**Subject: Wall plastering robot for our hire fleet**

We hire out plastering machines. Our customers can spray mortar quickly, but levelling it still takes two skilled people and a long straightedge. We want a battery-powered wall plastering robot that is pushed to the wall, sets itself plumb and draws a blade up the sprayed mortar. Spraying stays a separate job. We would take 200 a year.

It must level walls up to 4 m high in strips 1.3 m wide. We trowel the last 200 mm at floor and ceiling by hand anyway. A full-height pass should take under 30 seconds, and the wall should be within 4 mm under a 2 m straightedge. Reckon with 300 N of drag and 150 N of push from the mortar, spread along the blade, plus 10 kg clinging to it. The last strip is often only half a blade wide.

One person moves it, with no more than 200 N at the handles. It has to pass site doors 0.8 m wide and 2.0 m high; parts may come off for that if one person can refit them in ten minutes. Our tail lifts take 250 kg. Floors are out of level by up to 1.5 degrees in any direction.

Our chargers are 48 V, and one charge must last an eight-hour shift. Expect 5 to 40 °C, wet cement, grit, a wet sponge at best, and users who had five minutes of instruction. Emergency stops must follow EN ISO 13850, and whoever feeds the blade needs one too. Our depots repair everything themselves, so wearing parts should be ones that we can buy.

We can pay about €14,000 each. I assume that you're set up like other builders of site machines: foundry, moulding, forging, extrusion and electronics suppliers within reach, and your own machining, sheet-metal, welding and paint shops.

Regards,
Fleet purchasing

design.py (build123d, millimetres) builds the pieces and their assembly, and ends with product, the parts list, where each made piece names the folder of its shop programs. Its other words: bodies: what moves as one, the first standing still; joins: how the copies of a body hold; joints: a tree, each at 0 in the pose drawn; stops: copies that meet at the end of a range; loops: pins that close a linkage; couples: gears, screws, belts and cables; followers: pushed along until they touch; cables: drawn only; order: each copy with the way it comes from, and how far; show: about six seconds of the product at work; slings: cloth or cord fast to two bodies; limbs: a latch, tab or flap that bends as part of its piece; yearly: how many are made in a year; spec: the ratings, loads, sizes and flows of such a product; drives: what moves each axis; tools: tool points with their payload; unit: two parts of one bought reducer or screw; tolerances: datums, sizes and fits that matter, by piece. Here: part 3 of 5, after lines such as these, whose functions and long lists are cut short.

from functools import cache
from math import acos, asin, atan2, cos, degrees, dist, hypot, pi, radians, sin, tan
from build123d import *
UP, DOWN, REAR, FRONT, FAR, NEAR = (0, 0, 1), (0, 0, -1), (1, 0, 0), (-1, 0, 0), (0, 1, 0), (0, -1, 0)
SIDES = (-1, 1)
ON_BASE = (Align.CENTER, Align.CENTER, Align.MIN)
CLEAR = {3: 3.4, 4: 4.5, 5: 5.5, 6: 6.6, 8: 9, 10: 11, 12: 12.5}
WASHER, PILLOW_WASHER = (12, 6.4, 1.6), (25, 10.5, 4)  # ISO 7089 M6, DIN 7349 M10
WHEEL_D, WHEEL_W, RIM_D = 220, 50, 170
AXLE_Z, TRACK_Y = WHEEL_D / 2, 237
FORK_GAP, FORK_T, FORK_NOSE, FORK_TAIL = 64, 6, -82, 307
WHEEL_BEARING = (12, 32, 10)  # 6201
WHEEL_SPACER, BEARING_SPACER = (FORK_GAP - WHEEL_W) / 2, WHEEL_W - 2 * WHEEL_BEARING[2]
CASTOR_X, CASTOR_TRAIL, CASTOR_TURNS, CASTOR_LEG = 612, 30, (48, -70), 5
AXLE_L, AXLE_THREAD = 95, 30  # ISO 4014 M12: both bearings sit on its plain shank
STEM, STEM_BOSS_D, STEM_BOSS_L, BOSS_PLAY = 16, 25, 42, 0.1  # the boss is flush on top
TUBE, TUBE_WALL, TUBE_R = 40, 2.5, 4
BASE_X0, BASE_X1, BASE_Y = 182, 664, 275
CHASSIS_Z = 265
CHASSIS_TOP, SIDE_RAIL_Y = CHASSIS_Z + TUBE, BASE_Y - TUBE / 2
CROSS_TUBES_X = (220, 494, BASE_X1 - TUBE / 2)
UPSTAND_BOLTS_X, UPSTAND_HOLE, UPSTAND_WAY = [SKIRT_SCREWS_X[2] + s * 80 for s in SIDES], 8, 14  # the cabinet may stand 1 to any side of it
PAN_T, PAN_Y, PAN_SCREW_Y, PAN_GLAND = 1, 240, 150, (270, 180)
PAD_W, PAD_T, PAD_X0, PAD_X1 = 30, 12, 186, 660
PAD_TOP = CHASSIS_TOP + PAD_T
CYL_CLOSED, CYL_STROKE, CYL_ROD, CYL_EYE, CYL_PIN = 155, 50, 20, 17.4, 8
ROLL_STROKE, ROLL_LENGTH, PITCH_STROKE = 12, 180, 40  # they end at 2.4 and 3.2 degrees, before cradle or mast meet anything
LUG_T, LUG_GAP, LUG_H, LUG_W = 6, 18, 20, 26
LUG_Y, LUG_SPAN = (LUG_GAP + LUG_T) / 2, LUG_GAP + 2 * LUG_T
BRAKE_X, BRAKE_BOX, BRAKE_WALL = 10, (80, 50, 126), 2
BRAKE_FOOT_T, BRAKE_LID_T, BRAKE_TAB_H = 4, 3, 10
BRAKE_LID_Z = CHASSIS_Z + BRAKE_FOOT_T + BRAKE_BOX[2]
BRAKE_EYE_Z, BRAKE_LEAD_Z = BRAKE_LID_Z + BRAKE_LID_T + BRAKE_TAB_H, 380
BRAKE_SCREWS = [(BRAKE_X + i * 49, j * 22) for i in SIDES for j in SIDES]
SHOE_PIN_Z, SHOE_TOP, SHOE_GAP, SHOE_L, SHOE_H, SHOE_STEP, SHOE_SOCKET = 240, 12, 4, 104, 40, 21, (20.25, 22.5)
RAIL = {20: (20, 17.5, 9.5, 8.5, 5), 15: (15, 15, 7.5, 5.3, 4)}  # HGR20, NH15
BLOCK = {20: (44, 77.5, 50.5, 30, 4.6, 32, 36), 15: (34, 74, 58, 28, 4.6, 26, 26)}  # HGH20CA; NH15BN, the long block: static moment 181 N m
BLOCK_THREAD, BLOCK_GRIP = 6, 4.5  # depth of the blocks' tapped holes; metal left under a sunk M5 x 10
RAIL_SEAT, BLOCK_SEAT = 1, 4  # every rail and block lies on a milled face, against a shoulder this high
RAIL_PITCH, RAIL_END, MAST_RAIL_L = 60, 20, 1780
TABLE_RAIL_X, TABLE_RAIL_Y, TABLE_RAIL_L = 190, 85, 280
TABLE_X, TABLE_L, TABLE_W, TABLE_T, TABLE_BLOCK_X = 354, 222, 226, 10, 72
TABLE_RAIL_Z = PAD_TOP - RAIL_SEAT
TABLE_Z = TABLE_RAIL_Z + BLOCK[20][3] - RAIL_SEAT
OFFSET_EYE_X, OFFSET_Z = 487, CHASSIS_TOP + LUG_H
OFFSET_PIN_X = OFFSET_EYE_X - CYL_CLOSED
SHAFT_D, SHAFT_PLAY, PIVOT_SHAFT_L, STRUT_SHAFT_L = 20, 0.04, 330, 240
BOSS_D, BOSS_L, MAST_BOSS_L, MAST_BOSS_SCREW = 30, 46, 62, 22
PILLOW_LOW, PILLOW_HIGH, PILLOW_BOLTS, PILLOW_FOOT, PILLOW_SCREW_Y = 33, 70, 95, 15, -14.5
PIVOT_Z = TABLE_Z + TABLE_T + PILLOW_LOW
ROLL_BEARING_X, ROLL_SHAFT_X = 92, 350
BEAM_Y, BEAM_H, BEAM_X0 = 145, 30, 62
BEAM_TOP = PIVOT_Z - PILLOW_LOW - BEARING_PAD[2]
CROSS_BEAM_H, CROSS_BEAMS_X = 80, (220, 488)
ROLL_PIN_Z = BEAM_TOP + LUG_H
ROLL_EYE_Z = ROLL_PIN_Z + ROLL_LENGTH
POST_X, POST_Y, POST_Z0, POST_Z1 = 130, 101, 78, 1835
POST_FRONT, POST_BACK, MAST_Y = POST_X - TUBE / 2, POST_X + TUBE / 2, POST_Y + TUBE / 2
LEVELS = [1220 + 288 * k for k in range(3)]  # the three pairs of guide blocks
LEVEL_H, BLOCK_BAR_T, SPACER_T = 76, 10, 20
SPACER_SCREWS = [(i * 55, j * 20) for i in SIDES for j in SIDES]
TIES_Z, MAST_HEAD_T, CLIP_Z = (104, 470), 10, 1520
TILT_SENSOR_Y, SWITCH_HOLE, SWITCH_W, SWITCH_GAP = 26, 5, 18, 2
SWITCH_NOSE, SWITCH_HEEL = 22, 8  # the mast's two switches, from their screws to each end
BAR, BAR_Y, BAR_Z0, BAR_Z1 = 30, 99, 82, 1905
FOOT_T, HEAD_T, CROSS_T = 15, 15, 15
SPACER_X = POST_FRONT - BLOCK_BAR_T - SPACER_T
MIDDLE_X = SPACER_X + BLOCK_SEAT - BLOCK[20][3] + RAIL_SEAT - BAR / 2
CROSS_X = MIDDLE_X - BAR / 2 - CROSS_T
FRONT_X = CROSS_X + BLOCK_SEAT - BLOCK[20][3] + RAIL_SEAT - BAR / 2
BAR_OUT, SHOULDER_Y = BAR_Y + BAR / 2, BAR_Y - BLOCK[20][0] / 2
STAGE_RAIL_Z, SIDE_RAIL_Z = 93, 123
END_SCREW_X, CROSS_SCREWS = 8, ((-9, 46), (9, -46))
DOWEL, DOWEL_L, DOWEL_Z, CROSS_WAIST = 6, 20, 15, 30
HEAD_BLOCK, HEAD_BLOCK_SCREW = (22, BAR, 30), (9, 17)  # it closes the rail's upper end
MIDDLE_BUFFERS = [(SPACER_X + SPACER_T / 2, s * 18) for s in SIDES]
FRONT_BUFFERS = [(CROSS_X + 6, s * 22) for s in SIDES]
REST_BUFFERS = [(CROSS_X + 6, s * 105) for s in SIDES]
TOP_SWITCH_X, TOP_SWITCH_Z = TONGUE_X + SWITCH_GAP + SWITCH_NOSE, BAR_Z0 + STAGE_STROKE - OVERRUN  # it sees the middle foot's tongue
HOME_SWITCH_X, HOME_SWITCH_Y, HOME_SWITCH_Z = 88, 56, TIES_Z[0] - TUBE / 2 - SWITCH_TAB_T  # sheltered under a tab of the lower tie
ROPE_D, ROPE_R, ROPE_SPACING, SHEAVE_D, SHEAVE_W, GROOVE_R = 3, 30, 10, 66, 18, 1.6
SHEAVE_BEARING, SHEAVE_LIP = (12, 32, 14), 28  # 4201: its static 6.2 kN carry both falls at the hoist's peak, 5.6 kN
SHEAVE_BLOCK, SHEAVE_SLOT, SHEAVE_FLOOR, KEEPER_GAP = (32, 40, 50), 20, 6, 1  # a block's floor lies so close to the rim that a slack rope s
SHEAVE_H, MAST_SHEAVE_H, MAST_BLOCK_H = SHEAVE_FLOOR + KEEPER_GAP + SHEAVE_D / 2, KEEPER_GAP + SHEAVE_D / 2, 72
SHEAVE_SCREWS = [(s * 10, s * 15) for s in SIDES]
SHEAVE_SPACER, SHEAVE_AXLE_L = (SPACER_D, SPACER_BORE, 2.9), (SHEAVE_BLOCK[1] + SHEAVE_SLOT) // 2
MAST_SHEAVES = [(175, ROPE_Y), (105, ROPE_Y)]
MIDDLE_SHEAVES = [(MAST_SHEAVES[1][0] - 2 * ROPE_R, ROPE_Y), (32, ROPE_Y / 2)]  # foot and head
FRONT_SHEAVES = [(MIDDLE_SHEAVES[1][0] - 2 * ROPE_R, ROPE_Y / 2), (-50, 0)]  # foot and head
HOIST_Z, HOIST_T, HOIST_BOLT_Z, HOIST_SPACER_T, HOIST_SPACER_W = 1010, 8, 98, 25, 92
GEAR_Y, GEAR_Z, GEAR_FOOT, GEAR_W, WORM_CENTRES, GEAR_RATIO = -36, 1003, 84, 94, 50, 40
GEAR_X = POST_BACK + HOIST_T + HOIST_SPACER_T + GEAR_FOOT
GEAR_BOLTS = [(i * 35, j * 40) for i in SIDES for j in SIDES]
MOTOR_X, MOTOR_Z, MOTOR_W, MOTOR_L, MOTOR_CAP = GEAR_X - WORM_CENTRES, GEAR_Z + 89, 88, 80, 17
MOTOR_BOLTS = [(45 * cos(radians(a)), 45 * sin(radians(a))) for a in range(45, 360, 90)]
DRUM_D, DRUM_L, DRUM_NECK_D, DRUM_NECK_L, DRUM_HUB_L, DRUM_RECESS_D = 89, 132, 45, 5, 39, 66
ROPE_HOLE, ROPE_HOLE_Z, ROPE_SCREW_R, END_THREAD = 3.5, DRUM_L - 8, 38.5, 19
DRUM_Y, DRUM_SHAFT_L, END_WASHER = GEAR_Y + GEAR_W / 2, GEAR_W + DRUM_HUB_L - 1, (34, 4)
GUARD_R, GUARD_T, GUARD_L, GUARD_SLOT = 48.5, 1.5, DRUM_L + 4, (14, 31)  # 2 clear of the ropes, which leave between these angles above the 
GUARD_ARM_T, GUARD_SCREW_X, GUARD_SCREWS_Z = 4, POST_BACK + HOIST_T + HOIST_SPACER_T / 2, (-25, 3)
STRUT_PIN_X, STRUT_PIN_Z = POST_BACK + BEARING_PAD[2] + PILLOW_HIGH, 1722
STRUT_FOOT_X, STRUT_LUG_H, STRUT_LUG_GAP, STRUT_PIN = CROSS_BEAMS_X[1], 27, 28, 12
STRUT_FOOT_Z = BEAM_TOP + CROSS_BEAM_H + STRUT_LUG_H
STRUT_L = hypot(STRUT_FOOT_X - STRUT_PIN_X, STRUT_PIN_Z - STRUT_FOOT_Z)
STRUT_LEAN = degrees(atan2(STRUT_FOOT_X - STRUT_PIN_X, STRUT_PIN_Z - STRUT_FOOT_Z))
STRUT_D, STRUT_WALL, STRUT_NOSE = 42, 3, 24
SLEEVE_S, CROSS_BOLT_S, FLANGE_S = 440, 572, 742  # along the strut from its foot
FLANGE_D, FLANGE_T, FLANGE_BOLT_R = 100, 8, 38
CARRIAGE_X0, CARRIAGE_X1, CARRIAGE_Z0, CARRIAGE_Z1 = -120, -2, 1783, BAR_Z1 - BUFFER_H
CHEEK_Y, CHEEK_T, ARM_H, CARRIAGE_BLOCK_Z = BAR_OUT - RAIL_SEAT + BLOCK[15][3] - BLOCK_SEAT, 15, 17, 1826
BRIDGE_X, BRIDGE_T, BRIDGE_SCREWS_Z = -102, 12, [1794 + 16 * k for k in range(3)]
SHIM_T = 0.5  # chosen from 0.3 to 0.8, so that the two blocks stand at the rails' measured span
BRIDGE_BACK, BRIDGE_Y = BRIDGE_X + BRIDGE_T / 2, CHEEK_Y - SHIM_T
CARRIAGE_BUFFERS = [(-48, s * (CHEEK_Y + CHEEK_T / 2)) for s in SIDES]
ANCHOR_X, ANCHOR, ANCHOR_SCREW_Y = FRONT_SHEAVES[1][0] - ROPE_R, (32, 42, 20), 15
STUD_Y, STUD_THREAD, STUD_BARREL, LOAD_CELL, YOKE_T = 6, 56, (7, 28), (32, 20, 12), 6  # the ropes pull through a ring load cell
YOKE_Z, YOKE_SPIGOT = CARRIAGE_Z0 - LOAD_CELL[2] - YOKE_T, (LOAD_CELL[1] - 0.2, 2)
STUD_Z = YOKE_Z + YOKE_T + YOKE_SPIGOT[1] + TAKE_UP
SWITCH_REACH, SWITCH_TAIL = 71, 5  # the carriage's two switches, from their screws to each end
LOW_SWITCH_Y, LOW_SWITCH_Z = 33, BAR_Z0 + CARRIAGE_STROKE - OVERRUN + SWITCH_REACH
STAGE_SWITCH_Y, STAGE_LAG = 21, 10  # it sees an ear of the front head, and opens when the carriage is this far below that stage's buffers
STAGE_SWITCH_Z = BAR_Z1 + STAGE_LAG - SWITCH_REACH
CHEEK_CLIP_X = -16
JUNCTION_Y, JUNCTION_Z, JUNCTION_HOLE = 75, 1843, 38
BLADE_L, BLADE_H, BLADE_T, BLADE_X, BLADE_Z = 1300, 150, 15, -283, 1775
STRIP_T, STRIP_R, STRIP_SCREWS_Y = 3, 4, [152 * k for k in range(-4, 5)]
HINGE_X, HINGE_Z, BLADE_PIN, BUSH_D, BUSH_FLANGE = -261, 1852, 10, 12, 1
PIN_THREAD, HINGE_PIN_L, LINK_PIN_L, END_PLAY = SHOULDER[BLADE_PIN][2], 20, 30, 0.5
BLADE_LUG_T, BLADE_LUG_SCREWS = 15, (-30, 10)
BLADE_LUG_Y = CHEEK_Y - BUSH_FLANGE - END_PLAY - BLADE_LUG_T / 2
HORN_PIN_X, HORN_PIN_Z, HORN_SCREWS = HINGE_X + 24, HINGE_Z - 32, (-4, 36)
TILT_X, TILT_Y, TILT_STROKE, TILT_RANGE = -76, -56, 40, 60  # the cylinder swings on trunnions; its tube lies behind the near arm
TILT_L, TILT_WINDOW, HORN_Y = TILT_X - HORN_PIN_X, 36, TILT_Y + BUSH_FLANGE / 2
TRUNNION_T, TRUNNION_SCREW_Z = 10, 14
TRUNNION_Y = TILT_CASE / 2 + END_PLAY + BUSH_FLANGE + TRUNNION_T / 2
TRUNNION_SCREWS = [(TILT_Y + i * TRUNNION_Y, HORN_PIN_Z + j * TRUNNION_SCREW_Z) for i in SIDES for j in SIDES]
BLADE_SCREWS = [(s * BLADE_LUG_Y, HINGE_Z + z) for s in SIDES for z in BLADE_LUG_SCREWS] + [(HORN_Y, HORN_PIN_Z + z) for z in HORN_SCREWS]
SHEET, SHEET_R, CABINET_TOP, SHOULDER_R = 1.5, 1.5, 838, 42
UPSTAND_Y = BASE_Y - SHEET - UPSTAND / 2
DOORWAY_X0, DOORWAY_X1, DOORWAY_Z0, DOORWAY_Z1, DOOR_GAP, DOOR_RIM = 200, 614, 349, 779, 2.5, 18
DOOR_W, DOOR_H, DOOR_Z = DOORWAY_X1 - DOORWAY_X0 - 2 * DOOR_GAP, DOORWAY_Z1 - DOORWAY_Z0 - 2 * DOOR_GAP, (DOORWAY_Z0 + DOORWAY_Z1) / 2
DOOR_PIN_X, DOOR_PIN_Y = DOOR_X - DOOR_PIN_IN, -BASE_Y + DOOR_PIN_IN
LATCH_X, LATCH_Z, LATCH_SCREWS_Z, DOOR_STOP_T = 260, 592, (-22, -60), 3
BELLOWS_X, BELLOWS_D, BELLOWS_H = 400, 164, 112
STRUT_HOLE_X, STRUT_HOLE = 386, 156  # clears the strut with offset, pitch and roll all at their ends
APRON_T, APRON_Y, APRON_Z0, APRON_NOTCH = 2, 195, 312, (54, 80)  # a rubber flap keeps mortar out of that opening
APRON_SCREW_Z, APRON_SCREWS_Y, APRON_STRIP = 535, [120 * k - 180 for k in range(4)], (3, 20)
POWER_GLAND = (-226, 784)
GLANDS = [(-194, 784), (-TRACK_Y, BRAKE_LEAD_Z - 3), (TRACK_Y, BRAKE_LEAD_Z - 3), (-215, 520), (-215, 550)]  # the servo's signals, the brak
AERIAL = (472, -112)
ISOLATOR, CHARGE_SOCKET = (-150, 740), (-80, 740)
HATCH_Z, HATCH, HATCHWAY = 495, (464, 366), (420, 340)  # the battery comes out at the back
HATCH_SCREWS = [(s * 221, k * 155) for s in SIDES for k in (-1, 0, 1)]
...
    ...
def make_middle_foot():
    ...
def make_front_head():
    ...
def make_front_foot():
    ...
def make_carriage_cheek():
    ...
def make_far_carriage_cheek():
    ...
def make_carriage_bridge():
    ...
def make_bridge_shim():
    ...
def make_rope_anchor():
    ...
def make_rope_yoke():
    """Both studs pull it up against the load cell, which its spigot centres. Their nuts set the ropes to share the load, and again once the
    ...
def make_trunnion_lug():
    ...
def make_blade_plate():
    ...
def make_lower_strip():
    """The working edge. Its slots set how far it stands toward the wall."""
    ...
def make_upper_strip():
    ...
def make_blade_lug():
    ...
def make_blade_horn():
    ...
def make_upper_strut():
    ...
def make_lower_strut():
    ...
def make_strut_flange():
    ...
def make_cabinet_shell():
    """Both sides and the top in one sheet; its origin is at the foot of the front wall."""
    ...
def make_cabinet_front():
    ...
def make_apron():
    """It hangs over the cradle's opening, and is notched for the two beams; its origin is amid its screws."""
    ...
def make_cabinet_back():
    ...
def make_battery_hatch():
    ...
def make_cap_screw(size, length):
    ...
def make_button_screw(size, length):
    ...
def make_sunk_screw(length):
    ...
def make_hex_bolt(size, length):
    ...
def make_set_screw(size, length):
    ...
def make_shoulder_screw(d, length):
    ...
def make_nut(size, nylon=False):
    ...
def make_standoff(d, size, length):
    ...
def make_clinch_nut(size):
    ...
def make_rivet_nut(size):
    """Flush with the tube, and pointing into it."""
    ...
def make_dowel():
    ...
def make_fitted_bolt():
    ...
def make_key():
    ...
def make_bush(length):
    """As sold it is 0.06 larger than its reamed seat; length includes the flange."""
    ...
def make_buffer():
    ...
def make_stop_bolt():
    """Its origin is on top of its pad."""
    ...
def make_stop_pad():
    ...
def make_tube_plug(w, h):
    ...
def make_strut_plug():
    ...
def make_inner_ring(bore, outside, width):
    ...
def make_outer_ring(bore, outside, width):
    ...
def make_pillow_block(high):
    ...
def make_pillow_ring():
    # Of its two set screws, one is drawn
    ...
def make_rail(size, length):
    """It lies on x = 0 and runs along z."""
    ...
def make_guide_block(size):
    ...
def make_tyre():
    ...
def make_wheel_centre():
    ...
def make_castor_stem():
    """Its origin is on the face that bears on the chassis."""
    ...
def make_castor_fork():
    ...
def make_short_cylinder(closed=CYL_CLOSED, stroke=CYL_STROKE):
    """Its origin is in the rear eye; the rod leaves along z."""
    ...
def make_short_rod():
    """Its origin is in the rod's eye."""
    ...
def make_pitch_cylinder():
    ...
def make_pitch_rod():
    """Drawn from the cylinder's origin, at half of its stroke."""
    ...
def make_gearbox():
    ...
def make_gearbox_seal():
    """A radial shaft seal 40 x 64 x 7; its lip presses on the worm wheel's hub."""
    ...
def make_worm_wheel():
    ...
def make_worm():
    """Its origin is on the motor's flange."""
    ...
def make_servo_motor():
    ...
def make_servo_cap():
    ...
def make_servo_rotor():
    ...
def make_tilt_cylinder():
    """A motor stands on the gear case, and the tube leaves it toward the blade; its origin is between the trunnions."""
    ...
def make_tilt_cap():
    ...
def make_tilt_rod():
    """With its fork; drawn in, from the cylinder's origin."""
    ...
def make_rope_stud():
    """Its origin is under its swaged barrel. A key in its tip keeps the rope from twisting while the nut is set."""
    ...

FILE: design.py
# ---------------------------------------------------------------- bought electrics and fittings

def make_bellows():
    """Six folds that narrow toward a collar on the strut. Its origin is in the middle of the lowest fold, on the cabinet's top."""
    collar_x = STRUT_FOOT_X - (CABINET_TOP + BELLOWS_H - STRUT_FOOT_Z) * tan(radians(STRUT_LEAN)) - BELLOWS_X
    crests = [BELLOWS_D / 2, 79, 73, 64, 54, 42]
    rings = [(0, BELLOWS_D / 2 - 4)] + [ring for k, r in enumerate(crests) for ring in ((5 + 14 * k, r), (13 + 14 * k, r - 11))] + [(102, STRUT_D / 2 + 4), (BELLOWS_H, STRUT_D / 2 + 2.5)]
    with BuildPart() as bellows:
        for wall, mode in ((0, Mode.ADD), (2.5, Mode.SUBTRACT)):
            for z, r in rings:
                with BuildSketch(Plane.XY.offset(z).shift_origin((collar_x * z / BELLOWS_H, 0, z)).rotated((0, -STRUT_LEAN * z / BELLOWS_H, 0))):
                    Circle(r - wall)
            loft(ruled=True, mode=mode)
        neck, middle = STRUT_HOLE / 2, Pos(STRUT_HOLE_X - BELLOWS_X, 0)
        with BuildSketch():  # the flange
            Circle(BELLOWS_D / 2 - 2)
            with Locations(middle):
                Circle(neck + 4)
            with Locations(((STRUT_HOLE_X - BELLOWS_X) / 2, 0)):
                Circle(BELLOWS_D / 2 - 14, mode=Mode.SUBTRACT)
        extrude(amount=1.5)
        lip = turned((neck - 2, 0), (neck, 0), (neck, -SHEET), (neck + 3, -SHEET), (neck - 1, -5), (neck - 2, -5))
        revolve(middle * lip, Axis(middle.position, UP))
    return bellows.part


def make_battery():
    with BuildPart() as battery:
        Box(*BATTERY, align=ON_BASE)
        fillet(battery.edges().filter_by(Axis.Z), 8)
        for s in SIDES:
            boss((BATTERY_POST[0], s * BATTERY_POST[1], BATTERY[2]), UP, 20, 12)  # a post under its insulating cap
            with BuildSketch(Plane.YZ.offset(s * BAIL_X)):  # a handle
                with Locations((0, BATTERY[2])):
                    RectangleRounded(BAIL[1], 2 * BAIL[2], 14)
                    RectangleRounded(BAIL[1] - 16, 2 * BAIL[2] - 12, 8, mode=Mode.SUBTRACT)
            extrude(amount=BAIL[0] / 2, both=True)
    return battery.part


def make_battery_cushion():
    with BuildPart() as cushion:
        Box(STRAP_W, CUSHION_L, CUSHION_T, align=ON_BASE)
    return cushion.part


def make_module(name):
    """A unit in the electrics box: a foot with two holes, a case, and a row or two of terminals."""
    _, w, h, deep = MODULES[name]
    with BuildPart() as unit:
        with BuildSketch():
            RectangleRounded(w, h, 3)
            with Locations(*module_holes(name)):
                Circle(CLEAR[4] / 2, mode=Mode.SUBTRACT)
        extrude(amount=2)
        with BuildSketch(Plane.XY.offset(2)):
            RectangleRounded(w, h - 26, 3)
        extrude(amount=deep - 2)
        with BuildSketch(Plane.XY.offset(deep)):
            with Locations(*module_terminals(name)):
                Rectangle(8.5, 10)
            if name in ("Servo drive", "Converter", "Braking resistor"):
                with Locations((0, 10)), GridLocations(8, 0, w // 8 - 1, 1):
                    Rectangle(4, h - 56)  # cooling fins
        extrude(amount=-6, mode=Mode.SUBTRACT)
    return unit.part


def make_cable_entry():
    # Its inserts close round each lead and blank the spare ways; all are drawn open
    with BuildPart() as entry:
        with BuildSketch(Plane.XY.offset(-SHEET - 3)):
            RectangleRounded(ENTRY_SLOT[0] + 8, ENTRY_SLOT[1] + 8, 8)
        extrude(amount=SHEET + 6)
        with BuildSketch():
            RectangleRounded(ENTRY_SLOT[0] + 10, ENTRY_SLOT[1] + 10, 8)
            RectangleRounded(*ENTRY_SLOT, 4, mode=Mode.SUBTRACT)
        extrude(amount=-SHEET, mode=Mode.SUBTRACT)
        holes([(u, v, 3) for u, v in ENTRY_WAYS], DOWN, 10, SHEET + 6)
    return entry.part


def make_cover_gasket():
    with BuildPart() as gasket:
        with BuildSketch():
            RectangleRounded(BOX_MOUTH[0] + 2 * GASKET_W + 2, BOX_MOUTH[1] + 2 * GASKET_W + 2, 16)
            RectangleRounded(BOX_MOUTH[0] + 2, BOX_MOUTH[1] + 2, 6, mode=Mode.SUBTRACT)
        extrude(amount=-GASKET_T)
    return gasket.part


def make_eared_box(hole, high, deep, ear=3):
    """A sealed case with a screw ear at each end."""
    with BuildPart() as case:
        with BuildSketch():
            RectangleRounded(2 * hole + 12, min(high, 24), 4)
            with Locations((-hole, 0), (hole, 0)):
                Circle(CLEAR[4] / 2, mode=Mode.SUBTRACT)
        extrude(amount=ear)
        with BuildSketch():
            RectangleRounded(2 * hole - 12, high, 4)
        extrude(amount=deep)
    return case.part


def make_receiver():
    with BuildPart() as case:
        block((-RECEIVER_HOLE - 7, RECEIVER_HOLE + 7), (-18, 11), (0, 20))
        holes([(s * RECEIVER_HOLE, 0, 0) for s in SIDES], UP, 4, 9)
    return case.part


def make_limit_switch():
    """It senses along -x; its origin is between its screws, on its seat."""
    with BuildPart() as switch:
        block((-SWITCH_NOSE, SWITCH_HEEL), (-SWITCH_W / 2, SWITCH_W / 2), (0, SWITCH_W))
        holes([(0, s * SWITCH_HOLE, 0) for s in SIDES], UP, CLEAR[3], SWITCH_W)
    return switch.part


def make_side_switch():
    """It senses to the side at its far end, which passes an ear of the front stage's foot or head."""
    with BuildPart() as switch:
        block((-SWITCH_REACH, SWITCH_TAIL), (-SWITCH_W / 2, SWITCH_W / 2), (0, SWITCH_W))
        holes([(0, s * SWITCH_HOLE, 0) for s in SIDES], UP, CLEAR[3], SWITCH_W)
    return switch.part


def make_touch_screen():
    with BuildPart() as screen:
        with BuildSketch():
            RectangleRounded(148, 222, 5)
        extrude(amount=22)
        block((-46, 46), (-79, 79), (21, 22), Mode.SUBTRACT)
        with BuildSketch():
            RectangleRounded(SCREEN_OPENING[0] - 2, SCREEN_OPENING[1] - 2, 3)
        extrude(amount=-18)
        holes([(x, y, 0) for x, y in SCREEN_SCREWS], UP, 4, 10)
    return screen.part


def make_screen_glass():
    with BuildPart() as glass:
        block((-46, 46), (-79, 79), (21, 22))
    return glass.part


def make_panel_unit(*head):
    """A unit for a 22 mm hole; head is its outline in front of the panel."""
    with BuildPart() as unit:
        revolve(turned((0, -30), (9, -30), (9, -14), (11, -14), (11, 0), *head), Axis.Z)
    return unit.part


def make_isolator():
    with BuildPart() as switch:
        add(make_panel_unit((22, 0), (22, 6), (14, 12), (0, 12)))
        with BuildSketch(Plane.XY.offset(12)):
            SlotOverall(40, 9)
        extrude(amount=14)
    return switch.part


def make_aerial():
    with BuildPart() as aerial:
        revolve(turned((0, -10), (8, -10), (8, 0), (11, 0), (11, 5), (9, 7), (9, 45), (3.5, 150, 2), (0, 150)), Axis.Z)
    return aerial.part


def make_gland(size=16):
    r = size / 2
    with BuildPart() as gland:
        revolve(turned((0, -8), (r, -8), (r, 0), (r - 0.4, 0), (r - 0.4, 5.5), (r + 2.6, 5.5), (r + 2.6, 19), (r - 0.4, 25), (0, 25)), Axis.Z)
        extrude(hexagon(size + 3, 0), 3.5)
        Hole(r - 4)
    return gland.part


def make_blanking_plug():
    r = ACCESS_HOLE / 2
    with BuildPart() as plug:
        revolve(turned((0, 0), (r - 1, 0), (r - 1, -5), (r - 0.4, -5), (r + 0.4, -SHEET), (r, -SHEET), (r, 0), (r + 1.5, 0), (r, 1.5), (0, 1.5)), Axis.Z)
    return plug.part


def make_grommet():
    with BuildPart() as grommet:
        revolve(turned(*mirrored((2.6, 3), (6.5, 3, 1), (6.5, BRAKE_WALL / 2), (4.5, BRAKE_WALL / 2))), Axis.Z)
    return grommet.part


def make_plug(nuts):
    """The black shell of a round plug, between its blue nuts."""
    with BuildPart() as plug:
        Cylinder(8, nuts[-1] + 16, align=ON_BASE)
        for low, high in zip(nuts, nuts[1:]):
            boss((0, 0, low + 16), UP, 22, high - low - 16)
    return plug.part


def make_plug_nut():
    with BuildPart() as nut:
        revolve(turned((8, 0), (12.5, 0, 2), (12.5, 16, 2), (8, 16)), Axis.Z)
        with PolarLocations(13.2, 8):
            Cylinder(1.5, 16, align=ON_BASE, mode=Mode.SUBTRACT)
    return nut.part


def make_plug_gland_nut():
    """The domed nut that seals a plug on its lead."""
    with BuildPart() as nut:
        revolve(turned((8, 0), (12.5, 0, 1), (12.5, 10, 6), (9, 16, 1), (8, 16)), Axis.Z)
        with PolarLocations(13.2, 6):
            Cylinder(1.5, 16, align=ON_BASE, mode=Mode.SUBTRACT)
    return nut.part


def make_encoder_plug():
    """An M12 plug in its socket (IEC 61076-2-101), with the two coupling rings in the middle."""
    half = ENCODER_PLUG_L / 2
    with BuildPart() as plug:
        revolve(Pos(0, 0, half) * turned(*mirrored((0, half), (6, half), (9, half - 5, 2), (9, 12, 1), (6, 12), (6, 11), (8, 11), (8, 0.5), (6, 0.5))), Axis.Z)
    return plug.part


def make_plug_cap():
    with BuildPart() as cap:
        revolve(turned((0, -5), (12, -5, 2), (12, 6), (10.5, 6), (10.5, -3), (0, -3)), Axis.Z)
    return cap.part


def make_cable_clip():
    with BuildPart() as clip:
        with BuildSketch(Plane.XZ):
            with Locations((-12, 6)):
                Circle(6)
            with Locations((-3, 1)):
                Rectangle(18, 2)
            with Locations((-12, 6)):
                Circle(3.2, mode=Mode.SUBTRACT)
        extrude(amount=6, both=True)
        holes([(0, 0, 0)], UP, CLEAR[4], 2)
    return clip.part


def make_latch_body():
    """Its origin is on the door's face, on the spindle."""
    with BuildPart() as body:
        with BuildSketch():
            outline((-16, 16, 10), (-13, -76, 11), (13, -76, 11), (16, 16, 10))
        extrude(amount=8)
        boss((0, 0, 0), DOWN, 18, 14)
        holes([(0, 0, 8)], DOWN, 12.1, 22)
        holes([(0, z, 0) for z in LATCH_SCREWS_Z], UP, 4, 7)
    return body.part


def make_latch_handle():
    deep = DOOR_RIM + DOOR_STOP_T
    with BuildPart() as handle:
        with BuildSketch(Plane.XY.offset(8.1)):
            outline((-11, 11, 8), (-9, -68, 8), (9, -68, 8), (11, 11, 8))
        extrude(amount=5)
        boss((0, -50, 13), UP, 13, 1.5)  # key barrel
        boss((0, 0, 8.1), DOWN, 12, deep + 8.1)
        boss((0, 0, -14.1), DOWN, 16, deep - 14.1)
        block((-4, 4), (-4, 4), (-deep - 2.8, -deep))
        holes([(0, 0, -deep - 2.8)], UP, 5, 11)
    return handle.part

def make_latch_cam():
    with BuildPart() as cam:
        with BuildSketch():
            outline(*mirrored((-66, 9, 6), (11, 11, 8)))
            Rectangle(8.1, 8.1, mode=Mode.SUBTRACT)
        extrude(amount=-3)
        with BuildSketch(Plane.YZ.offset(-70)):  # lead-in ramps
            for s in SIDES:
                outline((s * 5, 0), (s * 12, 0), (s * 12, -2.5), r=0)
        extrude(amount=40, mode=Mode.SUBTRACT)
    return cam.part


# ---------------------------------------------------------------- where the sub-assemblies stand

CASTORS = [Pos(CASTOR_X, s * SIDE_RAIL_Y, CHASSIS_TOP - STEM_BOSS_L) * Rot(0, 0, turn) for s, turn in zip(SIDES, CASTOR_TURNS)]
WHEELS = [at(0, s * TRACK_Y, AXLE_Z, (0, -s, 0)) for s in SIDES] + [castor * at(CASTOR_TRAIL, 0, AXLE_Z - castor.position.Z, FAR) for castor in CASTORS]
FORK_FACES = [FORK_GAP / 2 + t for t in (FORK_T, FORK_T, CASTOR_LEG, CASTOR_LEG)]
SHORT_CYLINDERS = [*[at(0, s * TRACK_Y, BRAKE_EYE_Z, DOWN, REAR) for s in SIDES], at(OFFSET_EYE_X, 0, OFFSET_Z, FRONT, DOWN)]
SHORT_RODS = [*[at(0, s * TRACK_Y, SHOE_PIN_Z, DOWN, FAR) for s in SIDES], at(OFFSET_PIN_X, 0, OFFSET_Z, FRONT, DOWN)]
ROLL_CYLINDER, ROLL_ROD = [at(TABLE_X, -BEAM_Y, z, DOWN, NEAR) for z in (ROLL_EYE_Z, ROLL_PIN_Z)]
CYLINDER_PINS = [*[at(0, s * TRACK_Y, BRAKE_EYE_Z, (0, s, 0)) for s in SIDES], *[at(0, s * TRACK_Y, SHOE_PIN_Z, FRONT) for s in SIDES],
                 at(OFFSET_EYE_X, 0, OFFSET_Z, NEAR), at(OFFSET_PIN_X, 0, OFFSET_Z, NEAR), at(TABLE_X, -BEAM_Y, ROLL_EYE_Z, FRONT), at(TABLE_X, -BEAM_Y, ROLL_PIN_Z, FRONT)]
TABLE_RAILS = [at(TABLE_RAIL_X, s * TABLE_RAIL_Y, TABLE_RAIL_Z, REAR, UP) for s in SIDES]
TABLE_BLOCKS = [at(TABLE_X + i * TABLE_BLOCK_X, j * TABLE_RAIL_Y, TABLE_RAIL_Z, REAR, UP) for i in SIDES for j in SIDES]
STAGE_RAILS = [Pos(x + BAR / 2 - RAIL_SEAT, s * BAR_Y, STAGE_RAIL_Z) for x in (MIDDLE_X, FRONT_X) for s in SIDES]
MAST_BLOCKS, MIDDLE_BLOCKS = [[Pos(x + BAR / 2 - RAIL_SEAT, s * BAR_Y, z) for z in LEVELS for s in SIDES] for x in (MIDDLE_X, FRONT_X)]
SIDE_RAILS, CARRIAGE_BLOCKS = [[Pos(FRONT_X, s * (BAR_OUT - RAIL_SEAT), z) * Rot(0, 0, s * 90) for s in SIDES] for z in (SIDE_RAIL_Z, CARRIAGE_BLOCK_Z)]
HEAD_BLOCKS = [Pos(x + BAR / 2, s * BAR_Y, BAR_Z1) for x in (MIDDLE_X, FRONT_X) for s in SIDES]
LOW_PILLOWS = [*[Pos(TABLE_X + s * ROLL_BEARING_X, 0, PIVOT_Z) * Rot(0, 0, s * 90) for s in SIDES], *[Pos(POST_X, s * BEAM_Y, PIVOT_Z) * Rot(0, 0, 90 - s * 90) for s in SIDES]]
HIGH_PILLOWS = [at(STRUT_PIN_X, s * POST_Y, STRUT_PIN_Z, REAR, (0, 0, s)) for s in SIDES]
STRUT = Pos(STRUT_FOOT_X, 0, STRUT_FOOT_Z) * Rot(0, -STRUT_LEAN, 0)
BOSSES = [*[at(x, 0, PIVOT_Z, REAR, UP) for x in CROSS_BEAMS_X], STRUT * at(0, 0, STRUT_L, FAR, UP)]
MAST_BOSSES = [at(POST_X, s * (POST_Y + (BOSS_L - MAST_BOSS_L) / 2), PIVOT_Z, (0, -s, 0), FRONT) for s in SIDES]
BOSS_SCREWS = BOSSES + [sleeve * Pos(0, 0, MAST_BOSS_SCREW) for sleeve in MAST_BOSSES]
MAST_SHEAVE_BLOCKS = [Pos(x, y, POST_Z1 + MAST_HEAD_T) for x, y in MAST_SHEAVES]
SHEAVE_BLOCKS = [place for foot, head in (MIDDLE_SHEAVES, FRONT_SHEAVES) for place in (Pos(*foot, BAR_Z0), Pos(*head, BAR_Z1) * Rot(0, 180, 0))]
SHEAVES = [fork * at(0, 0, high, FAR) for forks, high in ((MAST_SHEAVE_BLOCKS, MAST_SHEAVE_H), (SHEAVE_BLOCKS, SHEAVE_H)) for fork in forks]
GEARBOX, MOTOR, DRUM = Pos(GEAR_X, GEAR_Y, GEAR_Z), Pos(MOTOR_X, GEAR_Y, MOTOR_Z), at(GEAR_X, DRUM_Y, GEAR_Z, FAR)
DRUM_SHAFT = DRUM * Pos(0, 0, (DRUM_HUB_L - GEAR_W) / 2)
DRUM_ENDS = [at(GEAR_X, DRUM_Y - GEAR_W, GEAR_Z, NEAR), DRUM * Pos(0, 0, DRUM_HUB_L)]
GUARD_ARM = Pos(GEAR_X, GEAR_Y + HOIST_SPACER_W / 2, GEAR_Z)
TILT_CYLINDER, STUDS = Pos(TILT_X, TILT_Y, HORN_PIN_Z), [Pos(ANCHOR_X, s * STUD_Y, STUD_Z) for s in SIDES]
BUSHES = [*[at(HINGE_X, s * CHEEK_Y, HINGE_Z, (0, s, 0)) for s in SIDES], at(HORN_PIN_X, HORN_Y - BLADE_LUG_T / 2, HORN_PIN_Z, FAR)]
CONSOLE = Pos(CONSOLE_X0, 0, CABINET_TOP)
DESK, BOX_FLOOR, BOX_COVER = CONSOLE * SLOPE.location, at(BOX_X, BOX_Y + SHEET, BOX_Z, FAR, FRONT), at(BOX_X, COVER_Y, BOX_Z, FAR, FRONT)
BOARD_PLACE, ENTRY_PLACES = BOX_FLOOR * Pos(*BOARD_AT, BOARD_POST - SHEET), [BOX_FLOOR * Pos(middle) * Rot(0, 0, turn) for middle, turn in ENTRIES]
LATCH = at(LATCH_X, -BASE_Y, LATCH_Z, NEAR)
DOOR_PINS = [at(DOOR_PIN_X, DOOR_PIN_Y, DOOR_Z + s * DOOR_H / 2, (0, 0, s)) for s in SIDES]
PANEL_UNITS = [*[DESK * Pos(s, BUTTON_Y) for s in (STOP_S, *BUTTONS_S)], at(CONSOLE_X0, *SOCKET, FRONT), at(BASE_X1, *ISOLATOR, REAR), at(BASE_X1, *CHARGE_SOCKET, REAR)]
GLAND_SEATS, POWER_GLAND_SEAT, AERIAL_SEAT = [at(BASE_X0, y, z, FRONT) for y, z in GLANDS], at(BASE_X0, *POWER_GLAND, FRONT), at(*AERIAL, CABINET_TOP)
PAN_GLAND_SEAT, STOP_BOLTS = at(*PAN_GLAND, CHASSIS_Z - PAN_T, DOWN), [Pos(POST_X, s * POST_Y, BAR_Z1) for s in SIDES]
TILT_SENSOR, BEND_SENSOR = at(POST_FRONT, 0, LEVELS[2], REAR), at(BRIDGE_BACK - BRIDGE_T, JUNCTION_Y, JUNCTION_Z, FRONT)
JUNCTION = at(BRIDGE_BACK, JUNCTION_Y, JUNCTION_Z, REAR)
SWITCHES = [at(TOP_SWITCH_X, TUBE / 2 - POST_Y, TOP_SWITCH_Z, FAR), at(BRIDGE_BACK, LOW_SWITCH_Y, LOW_SWITCH_Z, REAR, UP),
            at(HOME_SWITCH_X, HOME_SWITCH_Y, HOME_SWITCH_Z, DOWN, FAR), at(BRIDGE_BACK, STAGE_SWITCH_Y, STAGE_SWITCH_Z, REAR, DOWN)]
CLIPS = [*[at(POST_BACK, s * POST_Y, CLIP_Z, REAR, (0, -s, 0)) for s in SIDES], at(CHEEK_CLIP_X, -CHEEK_Y - CHEEK_T / 2, CARRIAGE_Z0, DOWN, NEAR)]
LOOM_CLIPS = [at(CONSOLE_X0 + SHEET, y, LOOM_CLIP_Z, REAR) for y in LOOM_CLIPS_Y]
PAN_SEATS = [Pos(x, s * PAN_SCREW_Y, CHASSIS_Z) for x in CROSS_TUBES_X for s in SIDES]
UPSTAND_SEATS = [at(x, s * UPSTAND_Y, CHASSIS_TOP - TUBE_WALL, DOWN) for s in SIDES for x in UPSTAND_BOLTS_X]
APRON_SEATS = [at(BASE_X0, y, APRON_SCREW_Z, FRONT) for y in APRON_SCREWS_Y]
MODULE_SEATS = [BOX_FLOOR * Pos(MODULES[name][0]) * Pos(x, y) for name in MODULES for x, y in module_holes(name)]
HATCH_SEATS = [at(BASE_X1, y, HATCH_Z + z, REAR) for y, z in HATCH_SCREWS]
STRAP_SEATS = [Pos(BATTERY_X, s * STRAP_SCREW_Y, BATTERY_Z) for s in SIDES]
LINE_PLUG_NUTS, ENCODER_PLUG_L, LINE_PLUG_LEAN, CONSOLE_PLUG_NUTS = (0, 52, 88), 88, 25, (0, 46)
LINE_PLUGS = [Pos(x, y, 850) * Rot(0, LINE_PLUG_LEAN, 0) for x, y in ((181, -170), (166, -142))]
CONSOLE_PLUG = PANEL_UNITS[3] * Pos(0, 0, 8)
PLUG_CAPS, CAP_EYE = [at(240, -170, 860, REAR), at(470, SOCKET[0], 942, NEAR)], Pos(0, 12, -2)


def flipped(z):
    return at(0, 0, z, DOWN)


def rail_seats(rails, size, length):
    return [rail * at(RAIL[size][1] - RAIL[size][3], 0, s, REAR) for rail in rails for s in rail_holes(length)]


def block_seats(blocks, size, grip):
    return [guide * at(BLOCK[size][3] + grip, y, z, REAR) for guide in blocks for y, z in block_holes(size)]


def pillow_seats(pillows, high):
    return [pillow * Pos(s * PILLOW_BOLTS / 2, 0, PILLOW_FOOT - high) for pillow in pillows for s in SIDES]


PILLOW_SEATS = pillow_seats(LOW_PILLOWS, PILLOW_LOW) + pillow_seats(HIGH_PILLOWS, PILLOW_HIGH)


def spread(piece, places):
    return [place * piece for place in places]


if __name__ == "__main__":
    cap, button = make_cap_screw, make_button_screw
    assembly = Compound(children=[
        # Chassis
        Pos(BASE_X0, -SIDE_RAIL_Y, CHASSIS_Z + TUBE / 2) * make_side_rail(),  # Side rail-1
        Pos(BASE_X0, SIDE_RAIL_Y, CHASSIS_Z + TUBE / 2) * make_far_side_rail(),  # Far side rail-1
        *spread(make_cross_tube(), [Pos(x, 0, CHASSIS_Z + TUBE / 2) for x in CROSS_TUBES_X]),  # Cross tube
        *spread(make_castor_boss(), [Pos(CASTOR_X, s * SIDE_RAIL_Y, CHASSIS_TOP - STEM_BOSS_L / 2) for s in SIDES]),  # Castor boss
        *spread(make_rail_pad(), [Pos(PAD_X0, s * TABLE_RAIL_Y, CHASSIS_TOP) for s in SIDES]),  # Rail pad
        *spread(make_fork_deck(), [Pos(0, s * TRACK_Y, CHASSIS_Z - FORK_T) for s in SIDES]),  # Fork deck
        *spread(make_fork_plate(), [Pos(0, s * TRACK_Y + k * (FORK_GAP + FORK_T) / 2, AXLE_Z) for s in SIDES for k in SIDES]),  # Fork plate
        *spread(make_clevis_lug(), [eye * Pos(0, s * LUG_Y, 0) for eye in (Pos(OFFSET_EYE_X, 0, OFFSET_Z), at(OFFSET_PIN_X, 0, OFFSET_Z, DOWN), at(TABLE_X, -BEAM_Y, ROLL_PIN_Z, UP, FAR)) for s in SIDES]),  # Clevis lug
        Pos(BATTERY_X, 0, PAD_TOP) * make_battery_tray(),  # Battery tray-1
        Pos(CROSS_TUBES_X[0], 0, CHASSIS_Z - PAN_T) * make_floor_pan(),  # Floor pan-1
        *spread(make_rivet_nut(5), PAN_SEATS),  # Pan rivet nut
        *spread(button(5, 10), [seat * flipped(-PAN_T) for seat in PAN_SEATS]),  # Pan screw
        *spread(make_tube_plug(TUBE, TUBE), [at(x, s * SIDE_RAIL_Y, CHASSIS_Z + TUBE / 2, way) for x, way in ((BASE_X0, FRONT), (BASE_X1, REAR)) for s in SIDES]),  # Tube plug
        # Wheels and castors
        *spread(make_castor_stem(), CASTORS),  # Castor stem
        *spread(make_castor_fork(), CASTORS),  # Castor fork
        *spread(make_tyre(), WHEELS),  # Tyre
        *spread(make_wheel_centre(), WHEELS),  # Wheel centre
        *spread(make_outer_ring(*WHEEL_BEARING), [wheel * at(0, 0, s * BEARING_SPACER / 2, (0, 0, s)) for wheel in WHEELS for s in SIDES]),  # Wheel bearing outer ring
        *spread(make_inner_ring(*WHEEL_BEARING), [wheel * at(0, 0, s * BEARING_SPACER / 2, (0, 0, s)) for wheel in WHEELS for s in SIDES]),  # Wheel bearing inner ring
        *spread(make_bearing_spacer(), WHEELS),  # Bearing spacer
        *spread(make_wheel_spacer(), [wheel * Pos(0, 0, s * (WHEEL_W + WHEEL_SPACER) / 2) for wheel in WHEELS for s in SIDES]),  # Wheel spacer
        *spread(make_hex_bolt(12, AXLE_L), [wheel * flipped(-face) for wheel, face in zip(WHEELS, FORK_FACES)]),  # Axle bolt
        *spread(make_nut(12, True), [wheel * Pos(0, 0, face) for wheel, face in zip(WHEELS, FORK_FACES)]),  # Axle nut
        # Brakes and short cylinders
        *spread(make_brake_foot(), [Pos(BRAKE_X, s * TRACK_Y, CHASSIS_Z) for s in SIDES]),  # Brake foot
        *spread(make_brake_housing(), [Pos(BRAKE_X, s * TRACK_Y, CHASSIS_Z + BRAKE_FOOT_T) for s in SIDES]),  # Brake housing
        *spread(make_brake_lid(), [Pos(BRAKE_X, s * TRACK_Y, BRAKE_LID_Z) for s in SIDES]),  # Brake lid
        *spread(make_brake_tab(), [Pos(0, s * TRACK_Y + k * LUG_Y, BRAKE_EYE_Z) for s in SIDES for k in SIDES]),  # Brake tab
        *spread(make_brake_shoe(), [Pos(0, s * TRACK_Y, SHOE_PIN_Z) for s in SIDES]),  # Brake shoe
        *spread(cap(6, 10), [Pos(x, s * TRACK_Y + y, CHASSIS_Z + BRAKE_FOOT_T) for s in SIDES for x, y in BRAKE_SCREWS]),  # Brake screw
        *spread(make_grommet(), [at(BRAKE_X + (BRAKE_BOX[0] - BRAKE_WALL) / 2, s * TRACK_Y, BRAKE_LEAD_Z, REAR) for s in SIDES]),  # Grommet
        *spread(make_short_cylinder(), SHORT_CYLINDERS),  # Short cylinder
        *spread(make_short_rod(), SHORT_RODS),  # Short cylinder rod
        ROLL_CYLINDER * make_short_cylinder(ROLL_LENGTH - ROLL_STROKE / 2, ROLL_STROKE),  # Roll cylinder-1
        ROLL_ROD * make_short_rod(),  # Roll cylinder rod-1
        *spread(make_shoulder_screw(CYL_PIN, LUG_SPAN), [pin * Pos(0, 0, LUG_SPAN / 2) for pin in CYLINDER_PINS]),  # Cylinder pin
        *spread(make_nut(6, True), [pin * flipped(-LUG_SPAN / 2) for pin in CYLINDER_PINS]),  # Cylinder pin nut
        # Offset table
        *spread(make_rail(20, TABLE_RAIL_L), TABLE_RAILS),  # Table rail
        *spread(cap(5, 16), rail_seats(TABLE_RAILS, 20, TABLE_RAIL_L)),  # Table rail screw
        Pos(TABLE_X, 0, TABLE_Z) * make_table(),  # Table-1
        *spread(make_gallows(), [Pos(TABLE_X + s * LUG_Y, 0, TABLE_Z + TABLE_T) for s in SIDES]),  # Gallows
        *spread(make_guide_block(20), MAST_BLOCKS + MIDDLE_BLOCKS + TABLE_BLOCKS),  # Guide block
        *spread(cap(5, 14), block_seats(TABLE_BLOCKS, 20, TABLE_T - RAIL_SEAT)),  # Table block screw
        # Cradle and pivots
        *spread(make_cradle_beam(), [Pos(BEAM_X0, s * BEAM_Y, BEAM_TOP - BEAM_H / 2) for s in SIDES]),  # Cradle beam
        *spread(make_cross_beam(), [Pos(x, 0, BEAM_TOP + CROSS_BEAM_H / 2) for x in CROSS_BEAMS_X]),  # Cross beam
        *spread(make_tube_plug(TUBE, BEAM_H), [at(BEAM_X0, s * BEAM_Y, BEAM_TOP - BEAM_H / 2, FRONT) for s in SIDES]),  # Beam plug
        *spread(make_bearing_pad(), [*[Pos(POST_X, s * BEAM_Y, BEAM_TOP) for s in SIDES], *[at(POST_BACK, s * POST_Y, STRUT_PIN_Z, REAR, UP) for s in SIDES]]),  # Bearing pad
        *spread(make_strut_lug(), [Pos(STRUT_FOOT_X, s * (STRUT_LUG_GAP + LUG_T) / 2, STRUT_FOOT_Z) for s in SIDES]),  # Strut lug
        *spread(make_pivot_boss(), BOSSES),  # Pivot boss
        *spread(make_mast_boss(), MAST_BOSSES),  # Mast boss
        *spread(make_set_screw(8, 8), [seat * at((SHAFT_D - SHAFT_PLAY) / 2 + 8, 0, 0, REAR) for seat in BOSS_SCREWS]),  # Boss set screw
        *spread(make_pivot_shaft(), [at(ROLL_SHAFT_X, 0, PIVOT_Z, REAR), at(POST_X, 0, PIVOT_Z, FAR)]),  # Pivot shaft
        *spread(make_pillow_block(PILLOW_LOW), LOW_PILLOWS),  # Pillow block
        *spread(make_pillow_ring(), LOW_PILLOWS),  # Pillow bearing ring
        *spread(make_pillow_block(PILLOW_HIGH), HIGH_PILLOWS),  # Tall pillow block
        *spread(make_pillow_ring(), HIGH_PILLOWS),  # Tall pillow bearing ring
        *spread(make_set_screw(6, 5), [pillow * Pos(0, PILLOW_SCREW_Y, (SHAFT_D - SHAFT_PLAY) / 2 + 5) for pillow in LOW_PILLOWS + HIGH_PILLOWS]),  # Ring set screw
        *spread(make_standoff(*PILLOW_WASHER), PILLOW_SEATS),  # Pillow washer
        *spread(cap(10, 30), [seat * Pos(0, 0, PILLOW_WASHER[2]) for seat in PILLOW_SEATS]),  # Pillow screw
        # Strut
        STRUT * make_pitch_cylinder(),  # Pitch cylinder-1
        STRUT * make_pitch_rod(),  # Pitch cylinder rod-1
        STRUT * at(0, -STRUT_LUG_GAP / 2 - LUG_T, 0, NEAR) * make_shoulder_screw(STRUT_PIN, STRUT_LUG_GAP + 2 * LUG_T),  # Strut foot pin-1
        STRUT * at(0, STRUT_LUG_GAP / 2 + LUG_T, 0, FAR) * make_nut(10, True),  # Strut foot nut-1
        STRUT * Pos(0, 0, SLEEVE_S) * make_lower_strut(),  # Lower strut-1
        STRUT * Pos(0, 0, FLANGE_S + FLANGE_T) * make_upper_strut(),  # Upper strut-1
        *spread(make_strut_flange(), [STRUT * Pos(0, 0, s) for s in (FLANGE_S - FLANGE_T, FLANGE_S)]),  # Strut flange
        *spread(make_hex_bolt(8, 30), [STRUT * place * Pos(0, 0, FLANGE_S + FLANGE_T) for place in PolarLocations(FLANGE_BOLT_R, 4)]),  # Flange bolt
        *spread(make_nut(8, True), [STRUT * place * flipped(FLANGE_S - FLANGE_T) for place in PolarLocations(FLANGE_BOLT_R, 4)]),  # Flange nut
        STRUT * at(0, -STRUT_D / 2, CROSS_BOLT_S, NEAR) * make_fitted_bolt(),  # Strut cross bolt-1
        STRUT * at(0, STRUT_D / 2, CROSS_BOLT_S, FAR) * make_nut(8, True),  # Strut cross nut-1
        STRUT * Pos(0, 0, round(STRUT_L) + STRUT_NOSE) * make_strut_plug(),  # Strut plug-1
        at(STRUT_PIN_X, 0, STRUT_PIN_Z, FAR) * make_strut_shaft(),  # Strut shaft-1
        Pos(BELLOWS_X, 0, CABINET_TOP) * make_bellows(),  # Bellows-1
        # Mast frame
        *spread(make_mast_post(), [Pos(POST_X, s * POST_Y, POST_Z0) * Rot(0, 0, 90 + s * 90) for s in SIDES]),  # Mast post
        *spread(make_post_sleeve(), [at(POST_X, i * POST_Y, HOIST_Z + j * HOIST_BOLT_Z, REAR) for i in SIDES for j in SIDES]),  # Post sleeve
        *spread(make_mast_tie(), [Pos(POST_X, 0, z) for z in TIES_Z]),  # Mast tie
        Pos(HOME_SWITCH_X, HOME_SWITCH_Y, HOME_SWITCH_Z) * make_switch_tab(),  # Switch tab-1
        *spread(make_block_bar(), [Pos(POST_FRONT - BLOCK_BAR_T, 0, z) for z in LEVELS]),  # Block bar
        Pos(POST_X, 0, POST_Z1) * make_mast_head(),  # Mast head-1
        *spread(make_spacer_plate(), [Pos(SPACER_X, 0, z) for z in LEVELS]),  # Spacer plate
        *spread(cap(5, 10), block_seats(MAST_BLOCKS, 20, BLOCK_GRIP)),  # Mast block screw
        *spread(cap(8, 25), [at(POST_FRONT, y, level + z, REAR) for level in LEVELS for y, z in SPACER_SCREWS]),  # Spacer screw
        *spread(make_stop_bolt(), STOP_BOLTS),  # Stop bolt
        *spread(make_stop_pad(), STOP_BOLTS),  # Stop bolt pad
        *spread(make_nut(10), [Pos(POST_X, s * POST_Y, POST_Z1 + MAST_HEAD_T) for s in SIDES]),  # Stop bolt lock nut
        # Hoist
        Pos(POST_BACK, 0, HOIST_Z) * make_hoist_plate(),  # Hoist plate-1
        Pos(POST_BACK + HOIST_T, GEAR_Y, GEAR_Z) * make_hoist_spacer(),  # Hoist spacer-1
        *spread(cap(8, 60), [at(POST_BACK + HOIST_T, i * POST_Y, HOIST_Z + j * HOIST_BOLT_Z, REAR) for i in SIDES for j in SIDES]),  # Hoist bolt
        *spread(make_nut(8, True), [at(POST_FRONT, i * POST_Y, HOIST_Z + j * HOIST_BOLT_Z, FRONT) for i in SIDES for j in SIDES]),  # Hoist nut
        *spread(cap(8, 55), [at(POST_BACK, GEAR_Y + y, GEAR_Z + z, FRONT) for y, z in GEAR_BOLTS]),  # Gearbox bolt
        *spread(make_nut(8, True), [GEARBOX * at(8 - GEAR_FOOT, y, z, REAR) for y, z in GEAR_BOLTS]),  # Gearbox nut
        GEARBOX * make_gearbox(),  # Gearbox case-1
        *spread(make_gearbox_seal(), [GEARBOX * at(0, s * (GEAR_W / 2 - 1), 0, (0, -s, 0)) for s in SIDES]),  # Gearbox seal
        GEARBOX * at(0, 0, 0, FAR) * make_worm_wheel(),  # Worm wheel-1
        MOTOR * make_worm(),  # Worm-1
        MOTOR * make_servo_motor(),  # Servo motor-1
        MOTOR * make_servo_cap(),  # Servo brake and encoder-1
        MOTOR * make_servo_rotor(),  # Servo rotor-1
        *spread(cap(5, 20), [MOTOR * Pos(x, y, 10) for x, y in MOTOR_BOLTS]),  # Motor screw
        DRUM * make_drum(),  # Rope drum-1
        DRUM_SHAFT * make_drum_shaft(),  # Drum shaft-1
        DRUM_SHAFT * make_key(),  # Drum key-1
        *spread(make_end_washer(), DRUM_ENDS),  # End washer
        *spread(cap(8, 20), [end * Pos(0, 0, END_WASHER[1]) for end in DRUM_ENDS]),  # Drum screw with thread lock
        *spread(make_set_screw(5, 6), [DRUM * Pos(s * ROPE_SCREW_R, 0, ROPE_HOLE_Z + ROPE_D - ROPE_HOLE / 2 + 6) for s in SIDES]),  # Rope set screw
        DRUM * Rot(0, 0, 180 + GUARD_SLOT[1]) * make_drum_guard(),  # Drum guard-1
        DRUM * Pos(0, 0, GUARD_L) * make_guard_end(),  # Guard end-1
        GUARD_ARM * make_guard_arm(),  # Guard arm-1
        *spread(cap(5, 16), [GUARD_ARM * at(GUARD_SCREW_X - GEAR_X, GUARD_ARM_T, z, FAR) for z in GUARD_SCREWS_Z]),  # Guard screw
        # Sheaves
        *spread(make_mast_sheave_block(), MAST_SHEAVE_BLOCKS),  # Mast sheave block
        *spread(make_sheave_block(), SHEAVE_BLOCKS),  # Sheave block
        *spread(make_sheave(), SHEAVES),  # Sheave
        *spread(make_outer_ring(*SHEAVE_BEARING), [sheave * Pos(0, 0, -SHEAVE_BEARING[2] / 2) for sheave in SHEAVES]),  # Sheave bearing outer ring
        *spread(make_inner_ring(*SHEAVE_BEARING), [sheave * Pos(0, 0, -SHEAVE_BEARING[2] / 2) for sheave in SHEAVES]),  # Sheave bearing inner ring
        *spread(make_sheave_spacer(), [sheave * Pos(0, 0, s * (SHEAVE_BEARING[2] + SHEAVE_SPACER[2]) / 2) for sheave in SHEAVES for s in SIDES]),  # Sheave spacer
        *spread(make_shoulder_screw(SHEAVE_BEARING[0], SHEAVE_AXLE_L), [sheave * flipped(-SHEAVE_BLOCK[1] / 2) for sheave in SHEAVES]),  # Sheave axle
        *spread(cap(5, 80), [fork * Pos(x, y, MAST_BLOCK_H) for fork in MAST_SHEAVE_BLOCKS for x, y in SHEAVE_SCREWS]),  # Mast sheave screw
        *spread(cap(5, 60), [fork * Pos(x, y, SHEAVE_BLOCK[2]) for fork in SHEAVE_BLOCKS for x, y in SHEAVE_SCREWS]),  # Sheave block screw
        # Stages
        *spread(make_middle_bar(), [Pos(MIDDLE_X, s * BAR_Y, BAR_Z0) for s in SIDES]),  # Middle bar

        Pos(FRONT_X, -BAR_Y, BAR_Z0) * make_near_front_bar(),  # Near front bar-1
        Pos(FRONT_X, BAR_Y, BAR_Z0) * make_far_front_bar(),  # Far front bar-1
        *spread(make_rail(20, MAST_RAIL_L), STAGE_RAILS),  # Stage rail
        *spread(cap(5, 20), rail_seats(STAGE_RAILS, 20, MAST_RAIL_L)),  # Stage rail screw
        *spread(make_rail(15, MAST_RAIL_L), SIDE_RAILS),  # Carriage rail
        *spread(cap(4, 20), rail_seats(SIDE_RAILS, 15, MAST_RAIL_L)),  # Carriage rail screw
        *spread(make_cross_plate(), [Pos(CROSS_X, 0, z) for z in LEVELS]),  # Cross plate
        *spread(cap(5, 10), block_seats(MIDDLE_BLOCKS, 20, BLOCK_GRIP)),  # Middle block screw
        *spread(make_dowel(), [at(CROSS_X + CROSS_T - DOWEL_L / 2, s * BAR_Y, level + DOWEL_Z, REAR) for level in LEVELS for s in SIDES]),  # Dowel
        *spread(cap(6, 25), [at(CROSS_X + BLOCK_SEAT, s * BAR_Y + y, level + z, FRONT) for level in LEVELS for s in SIDES for y, z in CROSS_SCREWS]),  # Cross plate screw
        Pos(MIDDLE_X, 0, BAR_Z1) * make_middle_head(),  # Middle head-1
        Pos(MIDDLE_X, 0, BAR_Z0 - FOOT_T) * make_middle_foot(),  # Middle foot-1
        Pos(FRONT_X, 0, BAR_Z1) * make_front_head(),  # Front head-1
        Pos(FRONT_X, 0, BAR_Z0 - FOOT_T) * make_front_foot(),  # Front foot-1
        *spread(cap(6, 25), [at(bar + x, y, z, way) for bar in (MIDDLE_X, FRONT_X) for z, way in ((BAR_Z1 + HEAD_T, UP), (BAR_Z0 - FOOT_T, DOWN)) for x, y in END_SCREWS]),  # End plate screw
        *spread(make_head_block(), HEAD_BLOCKS),  # Head block
        *spread(cap(6, 25), [stop * Pos(HEAD_BLOCK[0] / 2, 0, HEAD_T) for stop in HEAD_BLOCKS]),  # Head block screw
        HEAD_BLOCKS[2] * at(HEAD_BLOCK_SCREW[0], -BAR / 2, -HEAD_BLOCK_SCREW[1], NEAR) * button(5, 6),  # Tie screw-1
        *spread(make_buffer(), [*[at(x, y, BAR_Z0) for x, y in MIDDLE_BUFFERS + FRONT_BUFFERS + CARRIAGE_BUFFERS], *[at(x, y, BAR_Z1, DOWN) for x, y in REST_BUFFERS + CARRIAGE_BUFFERS]]),  # Buffer
        # Carriage
        *spread(make_guide_block(15), CARRIAGE_BLOCKS),  # Carriage block
        Pos(HINGE_X, -CHEEK_Y - CHEEK_T / 2, HINGE_Z) * make_carriage_cheek(),  # Carriage cheek-1
        Pos(HINGE_X, CHEEK_Y + CHEEK_T / 2, HINGE_Z) * make_far_carriage_cheek(),  # Far carriage cheek-1
        *spread(cap(4, 16), block_seats(CARRIAGE_BLOCKS, 15, CHEEK_T - BLOCK_SEAT)),  # Carriage block screw
        Pos(BRIDGE_X, 0, CARRIAGE_Z0) * make_carriage_bridge(),  # Carriage bridge-1
        *spread(make_bridge_shim(), [Pos(BRIDGE_X, s * (BRIDGE_Y + SHIM_T / 2), CARRIAGE_Z0) for s in SIDES]),  # Bridge shim
        *spread(cap(6, 25), [at(BRIDGE_X, s * (CHEEK_Y + CHEEK_T), z, (0, s, 0)) for s in SIDES for z in BRIDGE_SCREWS_Z]),  # Bridge screw
        Pos(BRIDGE_BACK, 0, CARRIAGE_Z0) * make_rope_anchor(),  # Rope anchor-1
        *spread(cap(6, 25), [at(BRIDGE_BACK - BRIDGE_T, s * ANCHOR_SCREW_Y, CARRIAGE_Z0 + ANCHOR[2] / 2, FRONT) for s in SIDES]),  # Anchor screw
        *spread(make_rope_stud(), STUDS),  # Rope stud
        Pos(ANCHOR_X, 0, YOKE_Z + YOKE_T) * make_standoff(*LOAD_CELL),  # Load cell-1
        Pos(ANCHOR_X, 0, YOKE_Z) * make_rope_yoke(),  # Rope yoke-1
        *spread(make_nut(5, True), [at(ANCHOR_X, s * STUD_Y, YOKE_Z, DOWN) for s in SIDES]),  # Rope stud nut
        TILT_CYLINDER * make_tilt_cylinder(),  # Tilt cylinder-1
        TILT_CYLINDER * make_tilt_cap(),  # Tilt encoder-1
        TILT_CYLINDER * make_tilt_rod(),  # Tilt cylinder rod-1
        *spread(make_trunnion_lug(), [TILT_CYLINDER * Pos(0, s * TRUNNION_Y) for s in SIDES]),  # Trunnion lug
        *spread(cap(5, 20), [at(BRIDGE_BACK - BRIDGE_T, y, z, FRONT) for y, z in TRUNNION_SCREWS]),  # Tilt motor screw
        *spread(make_bush(CHEEK_T), BUSHES),  # Hinge bush
        *spread(make_bush(TRUNNION_T), [TILT_CYLINDER * at(0, s * (TRUNNION_Y - TRUNNION_T / 2), 0, (0, s, 0)) for s in SIDES]),  # Link bush
        *spread(make_shoulder_screw(BLADE_PIN, HINGE_PIN_L), [bush * Pos(0, 0, HINGE_PIN_L - BUSH_FLANGE - END_PLAY) for bush in BUSHES[:2]]),  # Hinge pin
        at(HORN_PIN_X, TILT_Y - LINK_PIN_L / 2, HORN_PIN_Z, NEAR) * make_shoulder_screw(BLADE_PIN, LINK_PIN_L),  # Link pin-1
        at(HORN_PIN_X, TILT_Y + LINK_PIN_L / 2, HORN_PIN_Z, FAR) * make_nut(PIN_THREAD, True),  # Link pin nut-1
        # Blade
        Pos(BLADE_X - BLADE_T / 2, 0, BLADE_Z) * make_blade_plate(),  # Blade plate-1
        Pos(BLADE_X - BLADE_T / 2, 0, BLADE_Z) * make_lower_strip(),  # Lower strip-1
        Pos(BLADE_X - BLADE_T / 2, 0, BLADE_Z + BLADE_H) * make_upper_strip(),  # Upper strip-1
        *spread(button(5, 16), [at(BLADE_X - BLADE_T / 2, y, z, way) for z, way in ((BLADE_Z - STRIP_T, DOWN), (BLADE_Z + BLADE_H + STRIP_T, UP)) for y in STRIP_SCREWS_Y]),  # Strip screw with thread lock
        *spread(make_blade_lug(), [Pos(HINGE_X, s * BLADE_LUG_Y, HINGE_Z) for s in SIDES]),  # Blade lug
        Pos(HORN_PIN_X, HORN_Y, HORN_PIN_Z) * make_blade_horn(),  # Blade horn-1
        *spread(make_sunk_screw(25), [at(BLADE_X - BLADE_T + 0.1, y, z, FRONT) for y, z in BLADE_SCREWS]),  # Lug screw
        # Cabinet, door and console
        Pos(BASE_X0, 0, CHASSIS_TOP) * make_cabinet_shell(),  # Cabinet shell-1
        Pos(BASE_X0, 0, CHASSIS_TOP) * make_cabinet_front(),  # Cabinet front-1
        Pos(BASE_X1 - SHEET, 0, CHASSIS_TOP) * make_cabinet_back(),  # Cabinet back-1
        Pos(BASE_X1, 0, HATCH_Z) * make_battery_hatch(),  # Battery hatch-1
        *spread(make_clinch_nut(5), [*[seat * flipped(-SHEET) for seat in HATCH_SEATS + APRON_SEATS], *[seat * flipped(-TRAY_T) for seat in STRAP_SEATS]]),  # Clinch nut
        *spread(button(5, 8), [seat * Pos(0, 0, SHEET) for seat in HATCH_SEATS]),  # Hatch screw
        Pos(BASE_X0 - APRON_T, 0, APRON_SCREW_Z) * make_apron(),  # Apron-1
